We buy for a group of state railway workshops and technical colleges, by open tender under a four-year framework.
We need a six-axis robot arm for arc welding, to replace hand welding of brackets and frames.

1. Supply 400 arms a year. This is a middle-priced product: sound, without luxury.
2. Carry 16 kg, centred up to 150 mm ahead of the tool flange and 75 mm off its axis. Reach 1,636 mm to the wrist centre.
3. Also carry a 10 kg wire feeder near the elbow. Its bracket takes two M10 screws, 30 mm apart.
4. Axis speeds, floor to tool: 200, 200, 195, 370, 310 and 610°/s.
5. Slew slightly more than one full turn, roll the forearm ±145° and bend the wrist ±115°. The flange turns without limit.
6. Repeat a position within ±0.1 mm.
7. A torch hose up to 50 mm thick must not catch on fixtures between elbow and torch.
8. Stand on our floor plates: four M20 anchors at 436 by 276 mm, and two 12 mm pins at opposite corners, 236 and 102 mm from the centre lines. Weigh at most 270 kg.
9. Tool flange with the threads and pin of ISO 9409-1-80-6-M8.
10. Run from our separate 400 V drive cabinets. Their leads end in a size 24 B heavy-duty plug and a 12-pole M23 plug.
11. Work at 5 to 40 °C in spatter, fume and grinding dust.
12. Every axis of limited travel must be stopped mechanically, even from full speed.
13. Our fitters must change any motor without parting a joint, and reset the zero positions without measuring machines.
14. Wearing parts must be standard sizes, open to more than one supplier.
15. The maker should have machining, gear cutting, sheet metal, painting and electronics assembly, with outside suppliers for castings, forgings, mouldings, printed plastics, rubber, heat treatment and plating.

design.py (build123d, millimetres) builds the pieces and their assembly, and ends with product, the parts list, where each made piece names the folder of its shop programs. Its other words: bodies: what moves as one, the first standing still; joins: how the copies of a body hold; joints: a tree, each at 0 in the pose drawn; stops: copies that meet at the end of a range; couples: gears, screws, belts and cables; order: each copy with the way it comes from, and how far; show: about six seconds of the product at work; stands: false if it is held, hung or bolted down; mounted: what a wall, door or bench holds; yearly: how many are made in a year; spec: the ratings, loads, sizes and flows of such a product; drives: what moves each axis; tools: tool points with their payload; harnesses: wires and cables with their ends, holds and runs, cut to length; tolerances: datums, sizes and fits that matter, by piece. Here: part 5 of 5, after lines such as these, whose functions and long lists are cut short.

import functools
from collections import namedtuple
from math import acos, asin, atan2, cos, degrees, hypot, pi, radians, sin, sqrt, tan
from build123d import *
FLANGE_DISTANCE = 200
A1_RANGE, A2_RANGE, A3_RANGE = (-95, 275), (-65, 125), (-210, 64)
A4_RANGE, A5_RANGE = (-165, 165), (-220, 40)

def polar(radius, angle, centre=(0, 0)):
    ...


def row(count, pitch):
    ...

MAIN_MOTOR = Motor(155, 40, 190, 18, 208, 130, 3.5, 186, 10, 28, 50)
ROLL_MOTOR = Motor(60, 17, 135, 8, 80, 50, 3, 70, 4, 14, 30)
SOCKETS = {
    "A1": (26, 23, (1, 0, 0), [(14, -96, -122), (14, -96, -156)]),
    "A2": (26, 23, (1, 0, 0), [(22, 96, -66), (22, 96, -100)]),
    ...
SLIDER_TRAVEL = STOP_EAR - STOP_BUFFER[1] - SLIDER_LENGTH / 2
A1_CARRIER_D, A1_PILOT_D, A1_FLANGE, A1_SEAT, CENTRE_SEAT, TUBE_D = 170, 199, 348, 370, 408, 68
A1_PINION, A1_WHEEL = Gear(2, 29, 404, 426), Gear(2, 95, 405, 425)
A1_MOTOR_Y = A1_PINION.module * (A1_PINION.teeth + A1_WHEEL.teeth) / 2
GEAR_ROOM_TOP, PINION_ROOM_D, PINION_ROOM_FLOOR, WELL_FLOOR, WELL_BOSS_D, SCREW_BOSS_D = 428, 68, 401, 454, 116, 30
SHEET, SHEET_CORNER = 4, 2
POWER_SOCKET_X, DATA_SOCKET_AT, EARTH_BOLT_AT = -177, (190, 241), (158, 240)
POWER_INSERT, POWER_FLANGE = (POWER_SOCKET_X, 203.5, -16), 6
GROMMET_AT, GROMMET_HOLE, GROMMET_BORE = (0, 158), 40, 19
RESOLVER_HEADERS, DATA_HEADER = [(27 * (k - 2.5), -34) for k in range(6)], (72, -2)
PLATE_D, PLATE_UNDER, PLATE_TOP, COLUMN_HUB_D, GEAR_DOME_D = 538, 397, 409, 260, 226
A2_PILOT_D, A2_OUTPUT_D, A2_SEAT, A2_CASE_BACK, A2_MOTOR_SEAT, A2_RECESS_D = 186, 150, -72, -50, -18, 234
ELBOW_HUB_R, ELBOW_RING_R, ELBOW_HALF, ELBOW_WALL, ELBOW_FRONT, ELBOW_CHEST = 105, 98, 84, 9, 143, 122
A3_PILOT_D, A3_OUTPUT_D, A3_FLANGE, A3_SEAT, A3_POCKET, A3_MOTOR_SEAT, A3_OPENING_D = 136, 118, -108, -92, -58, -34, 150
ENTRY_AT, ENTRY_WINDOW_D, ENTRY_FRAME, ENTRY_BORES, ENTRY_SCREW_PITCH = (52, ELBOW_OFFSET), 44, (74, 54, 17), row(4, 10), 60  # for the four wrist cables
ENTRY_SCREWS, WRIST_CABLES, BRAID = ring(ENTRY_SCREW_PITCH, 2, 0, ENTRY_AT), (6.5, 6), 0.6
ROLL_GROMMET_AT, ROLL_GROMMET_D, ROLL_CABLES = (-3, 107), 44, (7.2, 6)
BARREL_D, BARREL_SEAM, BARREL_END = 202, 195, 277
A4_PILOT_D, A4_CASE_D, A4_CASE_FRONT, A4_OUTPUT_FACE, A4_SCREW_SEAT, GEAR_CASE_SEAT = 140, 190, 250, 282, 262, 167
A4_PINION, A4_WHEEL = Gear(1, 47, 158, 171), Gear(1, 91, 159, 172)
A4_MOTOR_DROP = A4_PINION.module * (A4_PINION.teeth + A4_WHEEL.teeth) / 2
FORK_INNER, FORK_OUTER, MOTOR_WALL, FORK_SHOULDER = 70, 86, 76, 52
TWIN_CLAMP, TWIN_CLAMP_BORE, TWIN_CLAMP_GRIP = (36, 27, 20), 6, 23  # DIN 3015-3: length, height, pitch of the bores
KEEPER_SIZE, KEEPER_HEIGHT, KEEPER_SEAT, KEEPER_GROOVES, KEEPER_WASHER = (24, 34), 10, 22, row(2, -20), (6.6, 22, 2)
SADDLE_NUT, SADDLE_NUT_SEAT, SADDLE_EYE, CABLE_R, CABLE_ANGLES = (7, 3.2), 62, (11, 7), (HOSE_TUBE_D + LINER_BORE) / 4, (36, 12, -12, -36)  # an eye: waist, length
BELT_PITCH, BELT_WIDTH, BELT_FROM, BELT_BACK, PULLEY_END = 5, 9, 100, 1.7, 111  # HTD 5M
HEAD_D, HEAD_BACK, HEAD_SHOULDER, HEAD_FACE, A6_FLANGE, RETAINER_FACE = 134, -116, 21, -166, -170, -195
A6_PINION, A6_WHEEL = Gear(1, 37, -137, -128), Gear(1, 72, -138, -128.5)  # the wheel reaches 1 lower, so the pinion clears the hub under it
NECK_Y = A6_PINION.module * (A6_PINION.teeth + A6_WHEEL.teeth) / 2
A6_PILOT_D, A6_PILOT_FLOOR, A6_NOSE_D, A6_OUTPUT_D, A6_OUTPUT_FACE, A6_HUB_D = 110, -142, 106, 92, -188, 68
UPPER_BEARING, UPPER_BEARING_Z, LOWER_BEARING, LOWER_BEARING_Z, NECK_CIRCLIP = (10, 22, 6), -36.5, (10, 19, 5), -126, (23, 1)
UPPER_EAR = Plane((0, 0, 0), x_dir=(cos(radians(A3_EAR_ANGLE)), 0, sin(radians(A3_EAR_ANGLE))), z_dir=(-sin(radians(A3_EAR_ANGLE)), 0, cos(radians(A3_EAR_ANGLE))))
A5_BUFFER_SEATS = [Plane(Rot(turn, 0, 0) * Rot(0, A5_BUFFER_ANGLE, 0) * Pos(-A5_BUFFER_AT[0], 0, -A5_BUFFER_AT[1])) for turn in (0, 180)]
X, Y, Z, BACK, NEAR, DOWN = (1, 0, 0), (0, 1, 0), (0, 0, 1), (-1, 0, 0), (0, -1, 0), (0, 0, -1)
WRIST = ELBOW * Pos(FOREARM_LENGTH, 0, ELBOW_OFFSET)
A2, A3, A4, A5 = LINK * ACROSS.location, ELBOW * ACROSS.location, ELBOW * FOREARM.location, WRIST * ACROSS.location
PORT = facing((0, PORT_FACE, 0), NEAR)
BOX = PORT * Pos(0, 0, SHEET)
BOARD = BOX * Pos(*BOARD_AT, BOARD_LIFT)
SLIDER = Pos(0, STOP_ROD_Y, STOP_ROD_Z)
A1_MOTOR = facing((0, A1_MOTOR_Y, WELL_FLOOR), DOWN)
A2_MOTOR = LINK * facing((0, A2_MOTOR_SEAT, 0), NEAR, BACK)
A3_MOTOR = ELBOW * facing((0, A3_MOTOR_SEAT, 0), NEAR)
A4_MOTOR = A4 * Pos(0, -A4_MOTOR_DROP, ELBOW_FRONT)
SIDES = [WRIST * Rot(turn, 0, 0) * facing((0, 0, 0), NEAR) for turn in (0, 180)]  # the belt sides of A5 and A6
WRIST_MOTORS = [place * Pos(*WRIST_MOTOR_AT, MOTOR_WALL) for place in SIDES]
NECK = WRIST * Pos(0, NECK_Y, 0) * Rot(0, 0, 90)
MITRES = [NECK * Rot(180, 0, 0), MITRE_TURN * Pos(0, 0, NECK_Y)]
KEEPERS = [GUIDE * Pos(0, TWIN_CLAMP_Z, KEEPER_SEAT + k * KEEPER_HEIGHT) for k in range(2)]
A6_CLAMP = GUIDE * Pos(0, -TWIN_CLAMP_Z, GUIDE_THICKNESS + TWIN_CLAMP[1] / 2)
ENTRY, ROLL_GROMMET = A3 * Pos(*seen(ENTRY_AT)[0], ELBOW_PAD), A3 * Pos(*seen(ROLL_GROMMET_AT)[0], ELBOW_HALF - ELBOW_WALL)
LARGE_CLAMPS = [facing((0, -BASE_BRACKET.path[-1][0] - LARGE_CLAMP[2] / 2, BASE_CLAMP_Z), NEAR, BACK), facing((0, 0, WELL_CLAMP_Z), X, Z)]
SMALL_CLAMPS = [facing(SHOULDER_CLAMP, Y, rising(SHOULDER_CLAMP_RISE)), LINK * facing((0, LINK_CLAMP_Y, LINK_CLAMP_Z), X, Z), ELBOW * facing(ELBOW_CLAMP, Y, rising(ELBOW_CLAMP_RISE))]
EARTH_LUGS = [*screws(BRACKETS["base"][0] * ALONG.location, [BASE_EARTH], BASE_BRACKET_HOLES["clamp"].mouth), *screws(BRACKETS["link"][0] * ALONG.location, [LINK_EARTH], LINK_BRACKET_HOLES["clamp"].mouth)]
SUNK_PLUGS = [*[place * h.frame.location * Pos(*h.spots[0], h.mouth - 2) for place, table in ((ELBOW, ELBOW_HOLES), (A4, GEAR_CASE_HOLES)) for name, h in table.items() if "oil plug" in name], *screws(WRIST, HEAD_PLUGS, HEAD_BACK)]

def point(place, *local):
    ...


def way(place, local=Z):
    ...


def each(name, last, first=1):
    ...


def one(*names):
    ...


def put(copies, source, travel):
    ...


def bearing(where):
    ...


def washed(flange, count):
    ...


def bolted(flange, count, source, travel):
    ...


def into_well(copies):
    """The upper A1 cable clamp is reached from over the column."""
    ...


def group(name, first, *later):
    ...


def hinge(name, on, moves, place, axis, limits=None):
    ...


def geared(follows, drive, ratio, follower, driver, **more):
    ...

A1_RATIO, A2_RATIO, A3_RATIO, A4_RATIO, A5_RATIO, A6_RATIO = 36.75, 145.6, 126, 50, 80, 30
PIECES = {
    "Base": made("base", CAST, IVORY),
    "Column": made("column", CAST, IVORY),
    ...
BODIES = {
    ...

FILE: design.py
    "column": [*one("Column", "A1 reducer case", "A1 O-ring", "Centre bearing outer ring", "A1 lip seal", "A1 stop bolt", "A1 motor", "A2 reducer case", "A2 O-ring", "A2 motor flange", "A2 lip seal", "A2 motor"),
               *one("Column cable bracket", "Shoulder cable bracket", "A1 gauge cartridge", "A2 gauge cartridge"),
               *each("A1 case screw", 14), *each("A2 case screw", 12), *each("Main motor screw", 8), *each("Motor O-ring", 2), *each("Oil plug", 4), *each("A2 buffer", 2), *each("Buffer screw", 2),
               *each("Bracket screw", 6, 3), *each("Large cable clamp", 4, 3), *each("Small cable clamp", 2), *each("Clamp screw", 6, 3)],
    "centre gear": [*one("Centre gear", "A1 reducer input", "Centre O-ring", "Centre bearing inner ring"), *each("Centre gear screw", 6)],
    "A1 rotor": one("A1 rotor", "A1 pinion", "A1 set screw"),
    "A2 rotor": one("A2 rotor", "A2 input gear", "A2 set screw"),
    "link arm": [*one("Link arm", "A2 reducer output", "A3 reducer output", "A2 dowel", "A3 dowel", "Shoulder cap", "Elbow cap", "Link cable bracket", "A3 gauge cartridge"), "Earth screw-2",
                 *washed("A2 output", 12), *washed("A3 output", 10), *each("Sealing cap", 3, 2), *each("Bracket screw", 8, 7), *each("Small cable clamp", 4, 3), *each("Clamp screw", 8, 7)],
    "elbow": [*one("Elbow housing", "A3 reducer case", "A3 O-ring", "A3 lip seal", "A3 motor", "A4 gear case", "Hose liner", "Hose bush", "A4 motor", "A4 motor O-ring", "A4 O-ring", "A4 reducer case"),
              *one("Barrel ring", "A4 lip seal", "Elbow cable bracket", "Cable entry frame", "A4 grommet"), *each("Frame screw", 2),
              *each("A3 case screw", 16), *each("A3 motor screw", 4), *each("A3 buffer", 2), *each("Gear case screw", 8), *each("A4 motor screw", 4), *each("A4 case screw", 12),
              *each("Sunk oil plug", 4), *each("Bracket screw", 10, 9), *each("Small cable clamp", 6, 5), *each("Clamp screw", 10, 9)],
    "A3 rotor": one("A3 rotor", "A3 input gear", "A3 set screw"),
    "A4 rotor": one("A4 rotor", "A4 pinion", "Set screw"),
    "A4 input": one("A4 wave generator", "A4 gear"),
    "wrist": [*one("Wrist body", "A4 reducer output", "A4 dowel", "A4 stop pin", "Liner lip seal", "Hose guide", "Hose tube", "A5 reducer case", "A5 bearing outer ring", "A4 gauge cartridge", "A5 gauge cartridge", "Toothed belt", "A6 toothed belt"),
              *washed("A4 output", 12), *each("A5 buffer", 2), *each("Wrist motor", 2), *each("Motor strap", 4), *each("Wrist motor screw", 8), *each("Side cover", 2), *each("Cover screw", 6), *each("A5 case screw", 10),
              *each("Guide screw", 2), *each("Twin cable clamp", 2), *each("Cable keeper", 2), *one("Twin clamp screw", "Keeper washer", "Keeper screw", "Cable saddle"), *each("Saddle nut", 2), *each("Saddle screw", 2)],
    "A5 rotor": ["Wrist rotor-1", "Motor pulley-1", "Set screw-2"],
    "A5 input": one("A5 wave generator", "Axis pulley", "Pulley washer", "Pulley screw"),
    "swing": [*one("Swing housing", "A5 reducer output", "A5 dowel", "Sealing cap", "Trunnion", "A5 bearing inner ring", "Mitre lip seal", "Neck circlip", "Neck cap", "Sleeve lip seal", "A6 reducer case", "A6 O-ring", "Retainer", "A6 lip seal"),
              *[f"{where} bearing outer ring-1" for where in ("Mitre", "Pulley", "Neck", "Pinion")], *washed("A5 output", 8), *each("Trunnion screw", 6), *each("Retainer screw", 9), *each("Sunk oil plug", 6, 5)],
    "A6 rotor": ["Wrist rotor-2", "Motor pulley-2", "Set screw-3"],
    "mitre shaft": [*one("Mitre shaft", "Mitre pulley", "Pulley key", "Mitre bearing inner ring", "Pulley bearing inner ring"), "Pulley washer-2", "Pulley screw-2", "Mitre gear-2", "Mitre key-2", "Mitre shim-2", "Small set screw-2"],
    "neck shaft": [*one("Neck shaft", "Mitre gear", "Mitre key", "Mitre shim", "Mitre spacer", "Small set screw", "Neck bearing inner ring", "Pinion bearing inner ring", "A6 pinion", "Pinion clip"), "Mitre key-3"],
    "A6 input": one("A6 wave generator", "A6 gear"),
    "flange": [*one("Tool flange", "A6 reducer output", "A6 dowel"), *each("Flange screw", 8)],
}

# Lip seals and sealing caps are sold a few tenths oversize, and are drawn at the size of their bores
# The rims of the connector box and the side covers, and the flanges of barrel, trunnion, retainer and tool flange, are bedded in flange sealant
JOINS = [
    *[[*one(a, b), "press"] for a, b in (
        ("Cable tube", "Base"), ("A1 buffer", "Stop rod"), ("A1 lip seal", "Column"), ("Centre bearing inner ring", "Centre gear"), ("A2 lip seal", "A2 motor flange"), ("A3 lip seal", "Elbow housing"),
        ("A4 gear", "A4 wave generator"), ("A4 lip seal", "Barrel ring"), ("Hose liner", "A4 gear case"), ("Liner lip seal", "A4 reducer output"),
        ("A5 bearing inner ring", "Trunnion"), ("Mitre lip seal", "Trunnion"), ("Mitre bearing inner ring", "Mitre shaft"), ("Pulley bearing inner ring", "Mitre shaft"),
        ("Neck bearing inner ring", "Neck shaft"), ("Pinion bearing inner ring", "Neck shaft"), ("A6 gear", "A6 wave generator"),
        ("Sealing cap", "Swing housing"), ("Neck cap", "Swing housing"), ("Sleeve lip seal", "Swing housing"), ("A6 lip seal", "Retainer"),
        ("A1 dowel", "A1 reducer carrier"), ("A4 dowel", "Wrist body"), ("A4 stop pin", "Wrist body"), ("A5 dowel", "Swing housing"), *[(f"A{k} dowel", f"A{k} reducer output") for k in (2, 3, 6)])],
    ["A1 buffer-2", "Stop rod-1", "press"],
    *[[clip, "Stop rod-1", "snap"] for clip in each("Rod circlip", 2)],
    *[[cap, "Link arm-1", "press"] for cap in each("Sealing cap", 3, 2)],
    *[[*one(a, b), "snap"] for a, b in (
        ("Shoulder cap", "Link arm"), ("Elbow cap", "Link arm"), ("Hose tube", "Hose guide"), ("Hose bush", "Elbow housing"), ("Grommet", "Interface plate"), ("A4 grommet", "Elbow housing"),
        ("Neck circlip", "Swing housing"), ("Pinion clip", "Neck shaft"))],
]

# A1 to A4 and A6 are filled with oil at their plugs, and the A5 reducer comes greased; filling is no step
ORDER = [
    {"put": ["Base-1"]},
    put(["Stop slider-1", *each("A1 buffer", 2)], Y, 80), put("Stop rod-1", X, 520), put("Rod circlip-1", X, 20), put("Rod circlip-2", BACK, 20), put("Rod set screw-1", Z, 20), put("Drain plug-1", X, 20),
    group("A1 gear unit", one("A1 reducer case", "A1 reducer carrier", "A1 reducer input"), put(one("A1 O-ring", "Centre O-ring"), Z, 60), put("Centre gear-1", Z, 30), put(each("Centre gear screw", 6), Z, 60),
          put(bearing("Centre"), Z, 40), put(one("A1 dowel", "Drain O-ring"), DOWN, 30)),
    group("column", ["Column-1"], put("A1 lip seal-1", DOWN, 90), put("@A1 gear unit", DOWN, 100), put(each("A1 case screw", 14), DOWN, 70), put("A1 stop bolt-1", DOWN, 40)),
    put("@column", Z, 100), *bolted("A1 carrier", 12, DOWN, 60), put("Cable tube-1", DOWN, 160),
    put("Base cable bracket-1", DOWN, 60), put(each("Bracket screw", 2), DOWN, 30),
    group("A1 drive", one("A1 motor", "A1 rotor"), put("Motor O-ring-1", DOWN, 60), put("A1 pinion-1", DOWN, 60), put("A1 set screw-1", NEAR, 15)),
    put("@A1 drive", Z, 360), put(each("Main motor screw", 4), Z, 220), put(each("Oil plug", 2), Z, 30), put("A1 gauge cartridge-1", Z, 70),
    put(one("A2 reducer case", "A2 reducer output"), Y, 140), put("A2 O-ring-1", Y, 60),
    put([*each("A2 buffer", 2), "A2 dowel-1"], NEAR, 40), put(each("Buffer screw", 2), NEAR, 40), put("A2 gauge cartridge-1", Y, 120),
    group("A2 flange", ["A2 motor flange-1"], put("A2 lip seal-1", NEAR, 30)),
    put("@A2 flange", Y, 70), put(each("A2 case screw", 12), Y, 100), put(each("Oil plug", 4, 3), Y, 30),
    group("A2 drive", one("A2 motor", "A2 rotor"), put("Motor O-ring-2", NEAR, 60), put("A2 input gear-1", NEAR, 60), put("A2 set screw-1", BACK, 15)),
    put("@A2 drive", Y, 120), put(each("Main motor screw", 8, 5), Y, 220),
    group("link arm", ["Link arm-1"], put(each("Sealing cap", 3, 2), Y, 20)),
    put("@link arm", NEAR, 60), *bolted("A2 output", 12, NEAR, 140), put("Shoulder cap-1", NEAR, 90),
    group("A3 drive", one("A3 motor", "A3 rotor"), put("A3 input gear-1", NEAR, 50), put("A3 set screw-1", X, 15)),
    group("A4 drive", one("A4 motor", "A4 rotor"), put("A4 motor O-ring-1", X, 40), put("A4 pinion-1", X, 40), put("Set screw-1", Z, 25)),
    group("A4 case", ["A4 gear case-1"], put("Hose liner-1", X, 60), put("Sunk oil plug-3", Y, 20), put("Sunk oil plug-4", Z, 20)),
    group("A4 gear unit", one("A4 reducer case", "A4 reducer output", "A4 wave generator"), put(one("A4 gear", "A4 O-ring"), BACK, 50), put("Liner lip seal-1", X, 25)),
    group("barrel", ["Barrel ring-1"], put("A4 lip seal-1", X, 20)),
    group("A3 gear unit", one("A3 reducer case", "A3 reducer output"), put("A3 dowel-1", NEAR, 25)),
    group("elbow", ["Elbow housing-1"], put("A3 lip seal-1", NEAR, 70), put("A3 O-ring-1", NEAR, 40), put("@A3 gear unit", NEAR, 70), put(each("A3 case screw", 16), NEAR, 50),
          put("A3 buffer-1", DOWN, 30), put("A3 buffer-2", way(UPPER_EAR.location), 20), *[put(f"Sunk oil plug-{k}", way(SUNK_PLUGS[k - 1]), 15) for k in (1, 2)],
          put("@A3 drive", Y, 220), put(each("A3 motor screw", 4), Y, 210)),
    put("@elbow", Y, 60), *bolted("A3 output", 10, NEAR, 130), put(one("Elbow cap", "A3 gauge cartridge"), NEAR, 90),
    put("@A4 case", X, 30), put(each("Gear case screw", 8), X, 80), put("@A4 gear unit", X, 140), put("@barrel", X, 100), put(each("A4 case screw", 12), X, 110),
    put("@A4 drive", BACK, 290), put(each("A4 motor screw", 4), BACK, 270),
    group("wrist", ["Wrist body-1"], put(one("A4 dowel", "A4 stop pin"), BACK, 25)),
    put("@wrist", X, 40), *bolted("A4 output", 12, X, 45), put("A4 gauge cartridge-1", X, 30), put("Hose guide-1", X, 320), put(each("Guide screw", 2), X, 60),
    group("saddle", ["Cable saddle-1"], put("Saddle nut-1", Z, 15), put("Saddle nut-2", DOWN, 15)), put("@saddle", Z, 140), put(each("Saddle screw", 2), Y, 40),
    put("Hose tube-1", BACK, 600), put("Hose bush-1", BACK, 100),
    put("A5 buffer-1", way(A5_BUFFER_SEATS[0].location), 20), put("A5 buffer-2", way(A5_BUFFER_SEATS[1].location), 20), put("A5 gauge cartridge-1", NEAR, 20),
    group("neck", ["Neck shaft-1"], put(bearing("Pinion"), DOWN, 25), put(bearing("Neck"), Z, 35), put("Mitre spacer-1", Z, 30), put("Mitre shim-1", Z, 30), put(["Mitre key-1", "Mitre key-3"], Y, 15)),
    group("A6 gear unit", one("A6 reducer case", "A6 reducer output", "A6 wave generator"), put(one("A6 gear", "A6 O-ring"), Z, 55), put("A6 dowel-1", DOWN, 15)),
    group("retainer", ["Retainer-1"], put("A6 lip seal-1", DOWN, 20)),
    group("swing", ["Swing housing-1"], put("A5 dowel-1", NEAR, 20), put("Sleeve lip seal-1", DOWN, 60), put("@neck", Z, 200), put("Neck circlip-1", Z, 90),
          {"put": ["Mitre gear-1"], "path": [[0, 0, 16], [0, 40, 0]]}, put("Small set screw-1", Y, 25), put("Neck cap-1", Z, 15),
          {"put": ["A6 pinion-1"], "path": [[0, 0, -13.5], [0, -NECK_Y, 0], [0, 0, -40]]}, {"put": ["Pinion clip-1"], "path": [[0, -NECK_Y, 0], [0, 0, -40]]},
          put("@A6 gear unit", DOWN, 60), put("@retainer", DOWN, 35), put(each("Retainer screw", 9), DOWN, 45), put("Tool flange-1", DOWN, 25), put(each("Flange screw", 8), DOWN, 30), put(each("Sunk oil plug", 6, 5), Z, 15)),
    put("@swing", DOWN, 140),
    put(one("A5 reducer case", "A5 reducer output", "A5 wave generator"), NEAR, 40), put(each("A5 case screw", 10), NEAR, 40), *bolted("A5 output", 8, Y, 45),
    {"put": ["Sealing cap-1"], "path": [[0, -20, 0], [0, 0, 110]]},
    group("mitre shaft", ["Mitre shaft-1"], put(bearing("Mitre"), NEAR, 30), put("Mitre shim-2", NEAR, 20), put("Mitre key-2", way(MITRES[1], X), 15), put("Mitre gear-2", NEAR, 25), put("Small set screw-2", way(MITRES[1], X), 15)),
    group("trunnion", ["Trunnion-1"], put(bearing("A5"), NEAR, 30), put("Mitre lip seal-1", Y, 20), put("@mitre shaft", NEAR, 50), put(bearing("Pulley"), Y, 25), put("Pulley key-1", way(MITRES[1], X), 15)),
    put("@trunnion", Y, 40), put(each("Trunnion screw", 6), Y, 55),
    *[step for k, out, back, pulley, belt in ((1, NEAR, Y, "Axis pulley-1", "Toothed belt-1"), (2, Y, NEAR, "Mitre pulley-1", "A6 toothed belt-1")) for step in (
        put([f"Wrist motor-{k}", f"Wrist rotor-{k}"], back, 220), put(each("Motor strap", 2 * k, 2 * k - 1), out, 30), put(each("Wrist motor screw", 4 * k, 4 * k - 3), out, 30),
        put(f"Motor pulley-{k}", out, 30), put(f"Set screw-{k + 1}", X, 15), put(pulley, out, 25), put(f"Pulley washer-{k}", out, 10), put(f"Pulley screw-{k}", out, 20),
        {"put": [belt], "in_place": "wound"})],
    put(one("Column cable bracket", "Shoulder cable bracket"), Z, 200), put(each("Bracket screw", 4, 3), Z, 250), put(each("Bracket screw", 6, 5), Z, 30),
    put(one("Link cable bracket", "Elbow cable bracket"), Y, 80), put(each("Bracket screw", 10, 7), Y, 30), put("Earth screw-1", NEAR, 130), put("Earth screw-2", X, 20),
    put("Large cable clamp-1", NEAR, 130), into_well(["Large cable clamp-3"]), put("Small cable clamp-3", X, 30), put(["Small cable clamp-1", "Small cable clamp-5"], Y, 30),
    put("Twin cable clamp-1", X, 50), put("Cable keeper-1", X, 50), put("Cable keeper-2", X, 40), put("Keeper washer-1", X, 20), put("Keeper screw-1", X, 70),
    put("Large cable clamp-2", NEAR, 110), into_well(["Large cable clamp-4"]), put("Small cable clamp-4", X, 30), put(["Small cable clamp-2", "Small cable clamp-6"], Y, 30), put("Twin cable clamp-2", X, 40),
    put(each("Clamp screw", 2), NEAR, 130), into_well(each("Clamp screw", 4, 3)), put(each("Clamp screw", 8, 7), X, 45), put([*each("Clamp screw", 6, 5), *each("Clamp screw", 10, 9)], Y, 45), put("Twin clamp screw-1", X, 60),
    put(one("Cable entry frame", "A4 grommet"), Y, 25), put(each("Frame screw", 2), Y, 40), put("Glide sheet-1", DOWN, 40), put(each("Glide screw", 4), DOWN, 20),
    group("interface", ["Interface plate-1"], put(one("Motor socket", "Motor plug"), NEAR, 30), put(each("Socket screw", 4), NEAR, 15), put(one("Data socket", "Earth bolt"), NEAR, 25), put(one("Earth nut", "Socket nut"), Y, 20),
          put(each("Board spacer", 6), NEAR, 15), put("Resolver board-1", NEAR, 15), put(each("Board screw", 6), NEAR, 15),
          put("Connector box-1", NEAR, 110), put(each("Box screw", 4), Y, 25), put(["Vent plug-1", *each("Blanking plug", 2)], Z, 15)),
    put("@interface", NEAR, 50), put(each("Plate screw", 4), NEAR, 30),
    put("Grommet-1", NEAR, 80), put("Lid gasket-1", NEAR, 15), put("Box lid-1", NEAR, 15), put(each("Lid screw", 4), NEAR, 25),
    put("Side cover-1", NEAR, 40), put(each("Cover screw", 3), NEAR, 50), put("Side cover-2", Y, 40), put(each("Cover screw", 6, 4), Y, 50),
]

# ================================================================ wiring
# The cabinet (three-phase 400 V, with the drives, the brake outputs and the stop circuit that cuts both) stands by itself and is left out.
# Motor socket: U, V, W and PE of each motor from its drive, at 400 V (A1 and A2 6.5 A, A3 3.5 A, A4 1.5 A, A5 and A6 1 A), and 24 V for each brake (0.9 A at most).
# Data socket: 24 V 0.4 A from the cabinet for the resolver board, which makes 5 V and 3.3 V of it, and the RS-485 pair.
# Resolver board J1 to J6: excitation, sine, cosine and thermistor of A1 to A6, each in a screened cable of four pairs.
DATA_NETS = ("+24V", "GND", "RS485_A", "RS485_B")
CORE_COLOURS = ("white", "brown", "green", "yellow", "grey", "pink", "blue", "red", "black")  # DIN 47100; the ninth is the sleeved drain wire of the screen
MOTOR_CORES = {"U": "black", "V": "brown", "W": "grey", "BRAKE+": "red", "BRAKE-": "blue", "PE": "green-yellow"}
MOTOR_PINS = {23: (1, 2, 6, 4, 5, 3), 12: (1, 2, 3, 4, 5, 6)}  # the leading earth contact is the third of an M23 plug, and the sixth of an M12 power plug (IEC 61076-2-111)
# Column, elbow and wrist are earthed through the cases of their motors; the plate, the base and the link arm by wires of their own (mm2)
EARTH_WIRES = {"earth": 4, "base earth": 1.5, "link earth": 1.5}
# Each axis: its motor, the motor's place, its sockets, diameter and mm2 of its cable, amps of the phases, amps of the brake
MOTOR_FEEDS = {
    1: ("A1 motor-1", A1_MOTOR, "A1", 7.5, 1, 6.5, 0.9),
    2: ("A2 motor-1", A2_MOTOR, "A2", 7.5, 1, 6.5, 0.9),
    3: ("A3 motor-1", A3_MOTOR, "A3", 6.9, 0.75, 3.5, 0.6),
    4: ("A4 motor-1", A4_MOTOR, "A4", ROLL_CABLES[0], 0.5, 1.5, 0.4),
    5: ("Wrist motor-1", WRIST_MOTORS[0], "wrist", WRIST_CABLES[0], 0.34, 1, 0.4),
    6: ("Wrist motor-2", WRIST_MOTORS[1], "wrist", WRIST_CABLES[0], 0.34, 1, 0.4),
}
BRAKE_CABLE = (0.34, 4.6)
WRIST_LEADS = ("motor5", "resolver5", "resolver6", "motor6")
CABLE_FAN = ((140, 2.5), (250, 2.2), (357, 1))  # station and spread: the slack for the roll lies in bows over and under the hose tube


def resolver_nets(axis):
    return ("EXC_P", "EXC_N", f"SIN{axis}_P", f"SIN{axis}_N", f"COS{axis}_P", f"COS{axis}_N", f"TEMP{axis}", "GND", "SCREEN")


def motor_ends(axis):
    copy, place, sockets, *_ = MOTOR_FEEDS[axis]
    _, size, out, mouths = SOCKETS[sockets]
    plugs = ("M23 6", "M23 12") if size == 23 else ("M12 power 6", "M12 12")
    return {f"{name}{axis}": {"on": copy, "by": plug, "at": point(place, *mouth), "out": way(place, out), "keyed": f"label A{axis}", "fitted_in_place": sockets == "wrist"} for name, plug, mouth in zip(("motor", "resolver"), plugs, mouths)}


def motor_cables(axis):
    """The brakes of A1 to A3 have cables of their own, which keeps the motor cables thin enough for the loops."""
    _, _, sockets, d, mm2, amps, brake_amps = MOTOR_FEEDS[axis]
    cores = [[f"A{axis} {name}", str(6 * axis - 5 + k), str(pin), colour, brake_amps if "BRAKE" in name else amps * (name != "PE")] for k, ((name, colour), pin) in enumerate(zip(MOTOR_CORES.items(), MOTOR_PINS[SOCKETS[sockets][1]]))]
    cable = lambda kind, d, cores: {"kind": f"{len(cores)}x{kind} robot cable 600 V", "d": d, "from": "power", "to": f"motor{axis}", "cores": cores}
    return [cable(f"{mm2} screened", d, cores)] if axis > 3 else [cable(f"{mm2} screened", d, cores[:3] + cores[5:]), cable(*BRAKE_CABLE, cores[3:5])]


def pair_cable(start, end, nets, d, amps):
    return {"kind": f"{len(nets) // 2}x2x0.14 screened robot cable", "d": d, "from": start, "to": end, "cores": [[net, str(pin), str(pin), colour, amps] for pin, (net, colour) in enumerate(zip(nets, CORE_COLOURS), 1)]}


def clamped(copy, place):
    return {"by": copy, "at": point(place), "along": way(place, X)}


def through_forearm(lead, length, *points):
    angle = CABLE_ANGLES[WRIST_LEADS.index(lead)]
    return {"via": [f"{lead} entry", length, *[point(A4, *polar(CABLE_R, angle * spread), x) for x, spread in CABLE_FAN], *points, f"{lead} keeper"], "cover": "grey braid"}


def sleeved(*via):
    return {"via": list(via), "cover": "grey sleeve"}


# All cables have a spatter-proof PUR sheath; where they run together they lie in a closed sleeve as well.
# The motor socket has crimp contacts; its PE pins, and the screens of the motor cables at both ends, are bonded to the shells
# Earth screws are tightened on their lugs afterwards
HARNESS = {
    "name": "Robot cable set",
    "after": "Twin cable clamp-1",
    "ends": {
        "power": {"on": "Motor socket-1", "by": "spring", "at": point(BOX, *POWER_INSERT), "out": Y,
                  "pins": {str(k + 1): point(BOX * Pos(*POWER_INSERT), 4.5 * (k % 6 - 2.5), 6 * (3 - k // 6), 0) for k in range(39)}},
        "earth": {"on": "Earth bolt-1", "by": "ring M10", "at": point(PORT, *EARTH_BOLT_AT, 0), "out": DOWN, "row": Y},
        **{name: {"on": screw, "by": "ring M6", "at": point(place), "out": out, "row": way(place)} for name, screw, place, out in zip(("base earth", "link earth"), each("Earth screw", 2), EARTH_LUGS, (X, Z))},
        "data": {"on": "Data socket-1", "by": "solder", "at": point(BOX, *DATA_SOCKET_AT, -10), "out": Y, "row": X, "pitch": 3},
        **{f"board{k}": {"board": "Resolver board-1", "ref": f"J{k}", "keyed": f"label J{k}"} for k in range(1, 8)},
        **{name: end for axis in MOTOR_FEEDS for name, end in motor_ends(axis).items()},
    },

    "holds": {
        "grommet": {"by": "Grommet-1", "at": point(PORT, *GROMMET_AT, SHEET / 2), "along": NEAR},
        "board branch": {"at": point(BOX, *GROMMET_AT, 8), "along": NEAR},
        "port": {"at": point(LARGE_CLAMPS[0], -35, 0, 0), "along": BACK},
        "base clamp": clamped("Large cable clamp-1", LARGE_CLAMPS[0]),
        "column clamp": clamped("Large cable clamp-3", LARGE_CLAMPS[1]),
        "A2 branch": {"at": [32, 2, 590], "along": [6, 1, 4]},
        "A1 branch": {"at": [98, 55, 615], "along": [1, 3, 0]},
        "shoulder clamp": clamped("Small cable clamp-1", SMALL_CLAMPS[0]),
        "link clamp": clamped("Small cable clamp-3", SMALL_CLAMPS[1]),
        "elbow clamp": clamped("Small cable clamp-5", SMALL_CLAMPS[2]),
        "A3 branch": {"at": point(SMALL_CLAMPS[2], 25, 0, 0), "along": way(SMALL_CLAMPS[2], X)},
        "A4 branch": {"at": [365, 178, 1490], "along": [-4, -1, 3]},
        **{f"{lead} entry": {"by": "Cable entry frame-1", "at": point(ENTRY, *spot, ENTRY_FRAME[2] / 2), "along": NEAR} for lead, spot in zip(WRIST_LEADS, ENTRY_BORES)},
        **{f"{kind}{axis} keeper": clamped(copy, place * Pos(*spot)) for axis, copy, place in zip((5, 6), each("Cable keeper", 2), KEEPERS) for kind, spot in zip(("motor", "resolver"), KEEPER_GROOVES)},
        **{f"{kind}6 clamp": clamped("Twin cable clamp-1", A6_CLAMP * Pos(*spot)) for kind, spot in zip(("motor", "resolver"), row(2, TWIN_CLAMP[2]))},
    },
    "runs": [
        *[[f"board{k}", length, point(BOARD, 0.7 * x, -60, 45), "board branch"] for k, ((x, _), length) in enumerate(zip([*RESOLVER_HEADERS, DATA_HEADER], (135, 125, 120, 120, 125, 135, 165)), 1)],
        {"via": ["board branch", 10, "grommet", 285, [30, -170, 135], [105, -145, 165], "port"], "cover": "ties"},
        {"via": ["power", 545, [-130, -140, 170], [-40, -135, 100], [60, -145, 92], [112, -148, 160], "port"], "cover": "ties"},
        ["earth", 315, [150, -200, 175], [140, -120, 170], [110, -105, 215], "port"], ["data", 295, [165, -150, 240], [130, -95, 235], [85, -125, 222], "port"],
        ["port", 110, [65, -145, 195], "base earth"], ["link clamp", 115, [258, 120, 998], [250, 95, 1003], "link earth"],
        ["port", 35, "base clamp"],
        sleeved("base clamp", 1400, [-130, -115, 195], [-185, -10, 130], [-150, 110, 65], [-45, 180, 30], [90, 160, 25], [175, 60, 55], [160, -40, 140], [65, -55, 240], [0, -5, 345], "column clamp"),
        sleeved("column clamp", 88, "A2 branch", 97, "A1 branch", 205, [105, 165, 590], "shoulder clamp", 432, "link clamp", 525, "elbow clamp"),
        sleeved("elbow clamp", 25, "A3 branch", 135, [388, 180, 1438], "A4 branch"),
        ["A1 branch", 270, [140, 130, 580], [135, 205, 570], "motor1"], ["A1 branch", 215, [125, 150, 645], "resolver1"],
        ["A2 branch", 160, "motor2"], ["A2 branch", 175, "resolver2"],
        ["A3 branch", 135, [392, 140, 1410], "motor3"], ["A3 branch", 95, [375, 154, 1408], "resolver3"],
        ["A4 branch", 200, [290, 150, 1485], "motor4"], ["A4 branch", 205, [290, 150, 1505], "resolver4"],
        *[["A4 branch", length, f"{lead} entry"] for lead, length in zip(WRIST_LEADS, (125, 120, 110, 110))],
        through_forearm("motor5", 560, [700, 52, 1560], [738, 42, 1584]), through_forearm("resolver5", 550, [700, 52, 1540], [738, 42, 1562]),
        through_forearm("resolver6", 575, [705, 52, 1525], [750, 44, 1556]), through_forearm("motor6", 600, [700, 62, 1520], [755, 52, 1566]),
        ["motor5 keeper", 265, [713, -48, 1595], "motor5"], ["resolver5 keeper", 230, [713, -48, 1572], "resolver5"],
        ["motor6 keeper", 205, [755, -62, 1525], "motor6 clamp", 265, [713, 48, 1455], "motor6"], ["resolver6 keeper", 155, [755, -50, 1525], "resolver6 clamp", 230, [713, 48, 1478], "resolver6"],
    ],
    "wires": [["PE", f"power.{pin}", f"{end}.1", f"{mm2} mm2 flex green-yellow"] for pin, (end, mm2) in enumerate(EARTH_WIRES.items(), 37)],
    "cables": [*[cable for axis in MOTOR_FEEDS for cable in motor_cables(axis)], *[pair_cable(f"board{axis}", f"resolver{axis}", resolver_nets(axis), WRIST_CABLES[1], 0.05) for axis in MOTOR_FEEDS], pair_cable("data", "board7", DATA_NETS, 5.2, 0.4)],
}

product = {
    "name": "Six-axis hollow-wrist industrial robot arm",
    "yearly": 400,
    "pieces": PIECES,
    "bodies": BODIES,
    "joins": JOINS,
    "joints": [
        hinge("A1", "base", "column", Pos(0, 0, A1_FLANGE), Z, A1_RANGE),
        hinge("A2", "column", "link arm", A2 * Pos(0, 0, A2_SEAT), Y, A2_RANGE),
        hinge("A3", "link arm", "elbow", A3 * Pos(0, 0, A3_SEAT), Y, A3_RANGE),
        hinge("A4", "elbow", "wrist", A4 * Pos(0, 0, A4_CASE_FRONT), X, A4_RANGE),
        hinge("A5", "wrist", "swing", WRIST, Y, A5_RANGE),
        hinge("A6", "swing", "flange", WRIST * Pos(0, 0, HEAD_FACE), Z),
        hinge("centre gear", "column", "centre gear", Pos(0, 0, A1_WHEEL.start), Z),
        hinge("A1 rotor", "column", "A1 rotor", A1_MOTOR, Z),
        hinge("A2 rotor", "column", "A2 rotor", A2_MOTOR, Y),
        hinge("A3 rotor", "elbow", "A3 rotor", A3_MOTOR, Y),
        hinge("A4 input", "elbow", "A4 input", A4 * Pos(0, 0, BARREL_SEAM), X),
        hinge("A4 rotor", "elbow", "A4 rotor", A4_MOTOR, X),
        hinge("A5 input", "wrist", "A5 input", SIDES[0] * Pos(0, 0, BELT_FROM), Y),
        hinge("A5 rotor", "wrist", "A5 rotor", WRIST_MOTORS[0], Y),
        hinge("neck shaft", "swing", "neck shaft", NECK * Pos(0, 0, UPPER_BEARING_Z), Z),
        hinge("mitre shaft", "swing", "mitre shaft", SIDES[1] * Pos(0, 0, FORK_OUTER), Y),
        hinge("A6 input", "swing", "A6 input", WRIST * Pos(0, 0, A6_PILOT_FLOOR), Z),
        hinge("A6 rotor", "wrist", "A6 rotor", WRIST_MOTORS[1], Y),
        {"name": "trailing stop", "type": "slide", "on": "base", "moves": "stop slider", "at": point(SLIDER), "axis": X, "range": [-SLIDER_TRAVEL, SLIDER_TRAVEL]},
    ],
    "stops": [{"joint": "trailing stop", "at": i * SLIDER_TRAVEL, "between": ["Stop slider-1", buffer]} for i, buffer in zip((1, -1), each("A1 buffer", 2))],
    "couples": [
        geared("centre gear", "A1", -A1_RATIO, "A1 reducer input-1", "A1 reducer carrier-1", unit=True),
        geared("A1 rotor", "centre gear", -A1_WHEEL.teeth / A1_PINION.teeth, "A1 pinion-1", "Centre gear-1"),
        geared("A2 rotor", "A2", A2_RATIO, "A2 input gear-1", "A2 reducer output-1", unit=True),
        geared("A3 rotor", "A3", -A3_RATIO, "A3 input gear-1", "A3 reducer output-1", unit=True),
        geared("A4 input", "A4", -A4_RATIO, "A4 wave generator-1", "A4 reducer output-1", unit=True),
        geared("A4 rotor", "A4 input", -A4_WHEEL.teeth / A4_PINION.teeth, "A4 pinion-1", "A4 gear-1"),
        geared("A5 input", "A5", -A5_RATIO, "A5 wave generator-1", "A5 reducer output-1", unit=True),
        {"follows": "A5 rotor", "drive": "A5 input", "between": ["Motor pulley-1", "Axis pulley-1"], "belt": "Toothed belt-1"},
        geared("A6 input", "A6", -A6_RATIO, "A6 wave generator-1", "A6 reducer output-1", unit=True),
        geared("neck shaft", "A6 input", -A6_WHEEL.teeth / A6_PINION.teeth, "A6 pinion-1", "A6 gear-1"),
        geared("mitre shaft", "neck shaft", 1, "Mitre gear-2", "Mitre gear-1"),
        {"follows": "A6 rotor", "drive": "mitre shaft", "between": ["Motor pulley-2", "Mitre pulley-1"], "belt": "A6 toothed belt-1"},
    ],
    "drives": [
        {"joint": "A1", "by": one("A1 motor", "A1 rotor"), "rated": 960, "peak": 2400, "speed": 200, "brake": True},
        {"joint": "A2", "by": one("A2 motor", "A2 rotor"), "rated": 1190, "peak": 2600, "speed": 200, "brake": True},
        {"joint": "A3", "by": one("A3 motor", "A3 rotor"), "rated": 410, "peak": 1000, "speed": 195, "brake": True},
        {"joint": "A4", "by": one("A4 motor", "A4 rotor"), "rated": 75, "peak": 220, "speed": 370, "brake": True},
        {"joint": "A5", "by": ["Wrist motor-1", "Wrist rotor-1"], "rated": 75, "peak": 200, "speed": 310, "brake": True},
        {"joint": "A6", "by": ["Wrist motor-2", "Wrist rotor-2"], "rated": 18, "peak": 45, "speed": 610, "brake": True, "with": "A5"},
    ],
    "tools": [{"on": "Tool flange-1", "at": point(WRIST, 0, 0, -FLANGE_DISTANCE), "payload_kg": 16}],
    "harnesses": [HARNESS],
    # The centres of the three spur pairs
    "tolerances": {
        "Column": {"general": "ISO 2768-mK", "datums": [[COLUMN_HUB_D / 2 - 4, 0, A1_SEAT], [A1_PILOT_D / 2, 0, A1_SEAT + 10]], "features": [{"at": [0, A1_MOTOR_Y + MAIN_MOTOR.pilot / 2, WELL_FLOOR - 2], "position": 0.05}]},
        "A4 gear case": {"general": "ISO 2768-mK", "datums": [[BARREL_D / 2 - 4, 0, BARREL_SEAM], [A4_PILOT_D / 2, 0, BARREL_SEAM - 5]], "features": [{"at": [ROLL_MOTOR.pilot / 2, -A4_MOTOR_DROP, ELBOW_FRONT + 2], "position": 0.05}]},
        "Swing housing": {"general": "ISO 2768-mK", "datums": [[HEAD_D / 2 - 3, 0, HEAD_FACE], [A6_PILOT_D / 2, 0, HEAD_FACE + 10]], "features": [{"at": [0, NECK_Y, LOWER_BEARING_Z + 2], "size": "H7", "position": 0.06}]},
    },
    "order": ORDER,
    "show": [
        {"move": {"A1": -45, "A2": 35, "A3": -15, "A4": 35, "A5": -25, "A6": 90}, "seconds": 1.5},
        {"move": {"A1": 25, "A2": 35, "A3": -15, "A4": -35, "A5": -25, "A6": -120}, "seconds": 2, "steady": True},
        {"move": {"A1": 60, "A2": -20, "A3": -25, "A4": 135, "A5": -140, "A6": 180}, "seconds": 1.5},
        {"move": {"A1": 0, "A2": 0, "A3": 0, "A4": 0, "A5": 0, "A6": 0}, "seconds": 1.5},
    ],
    "stands": False,
    "mounted": ["Base-1"],
    "spec": {"grams": 247000, "volts": 400, "mates": [["Tool flange-1", "PCD 80"]]},
}
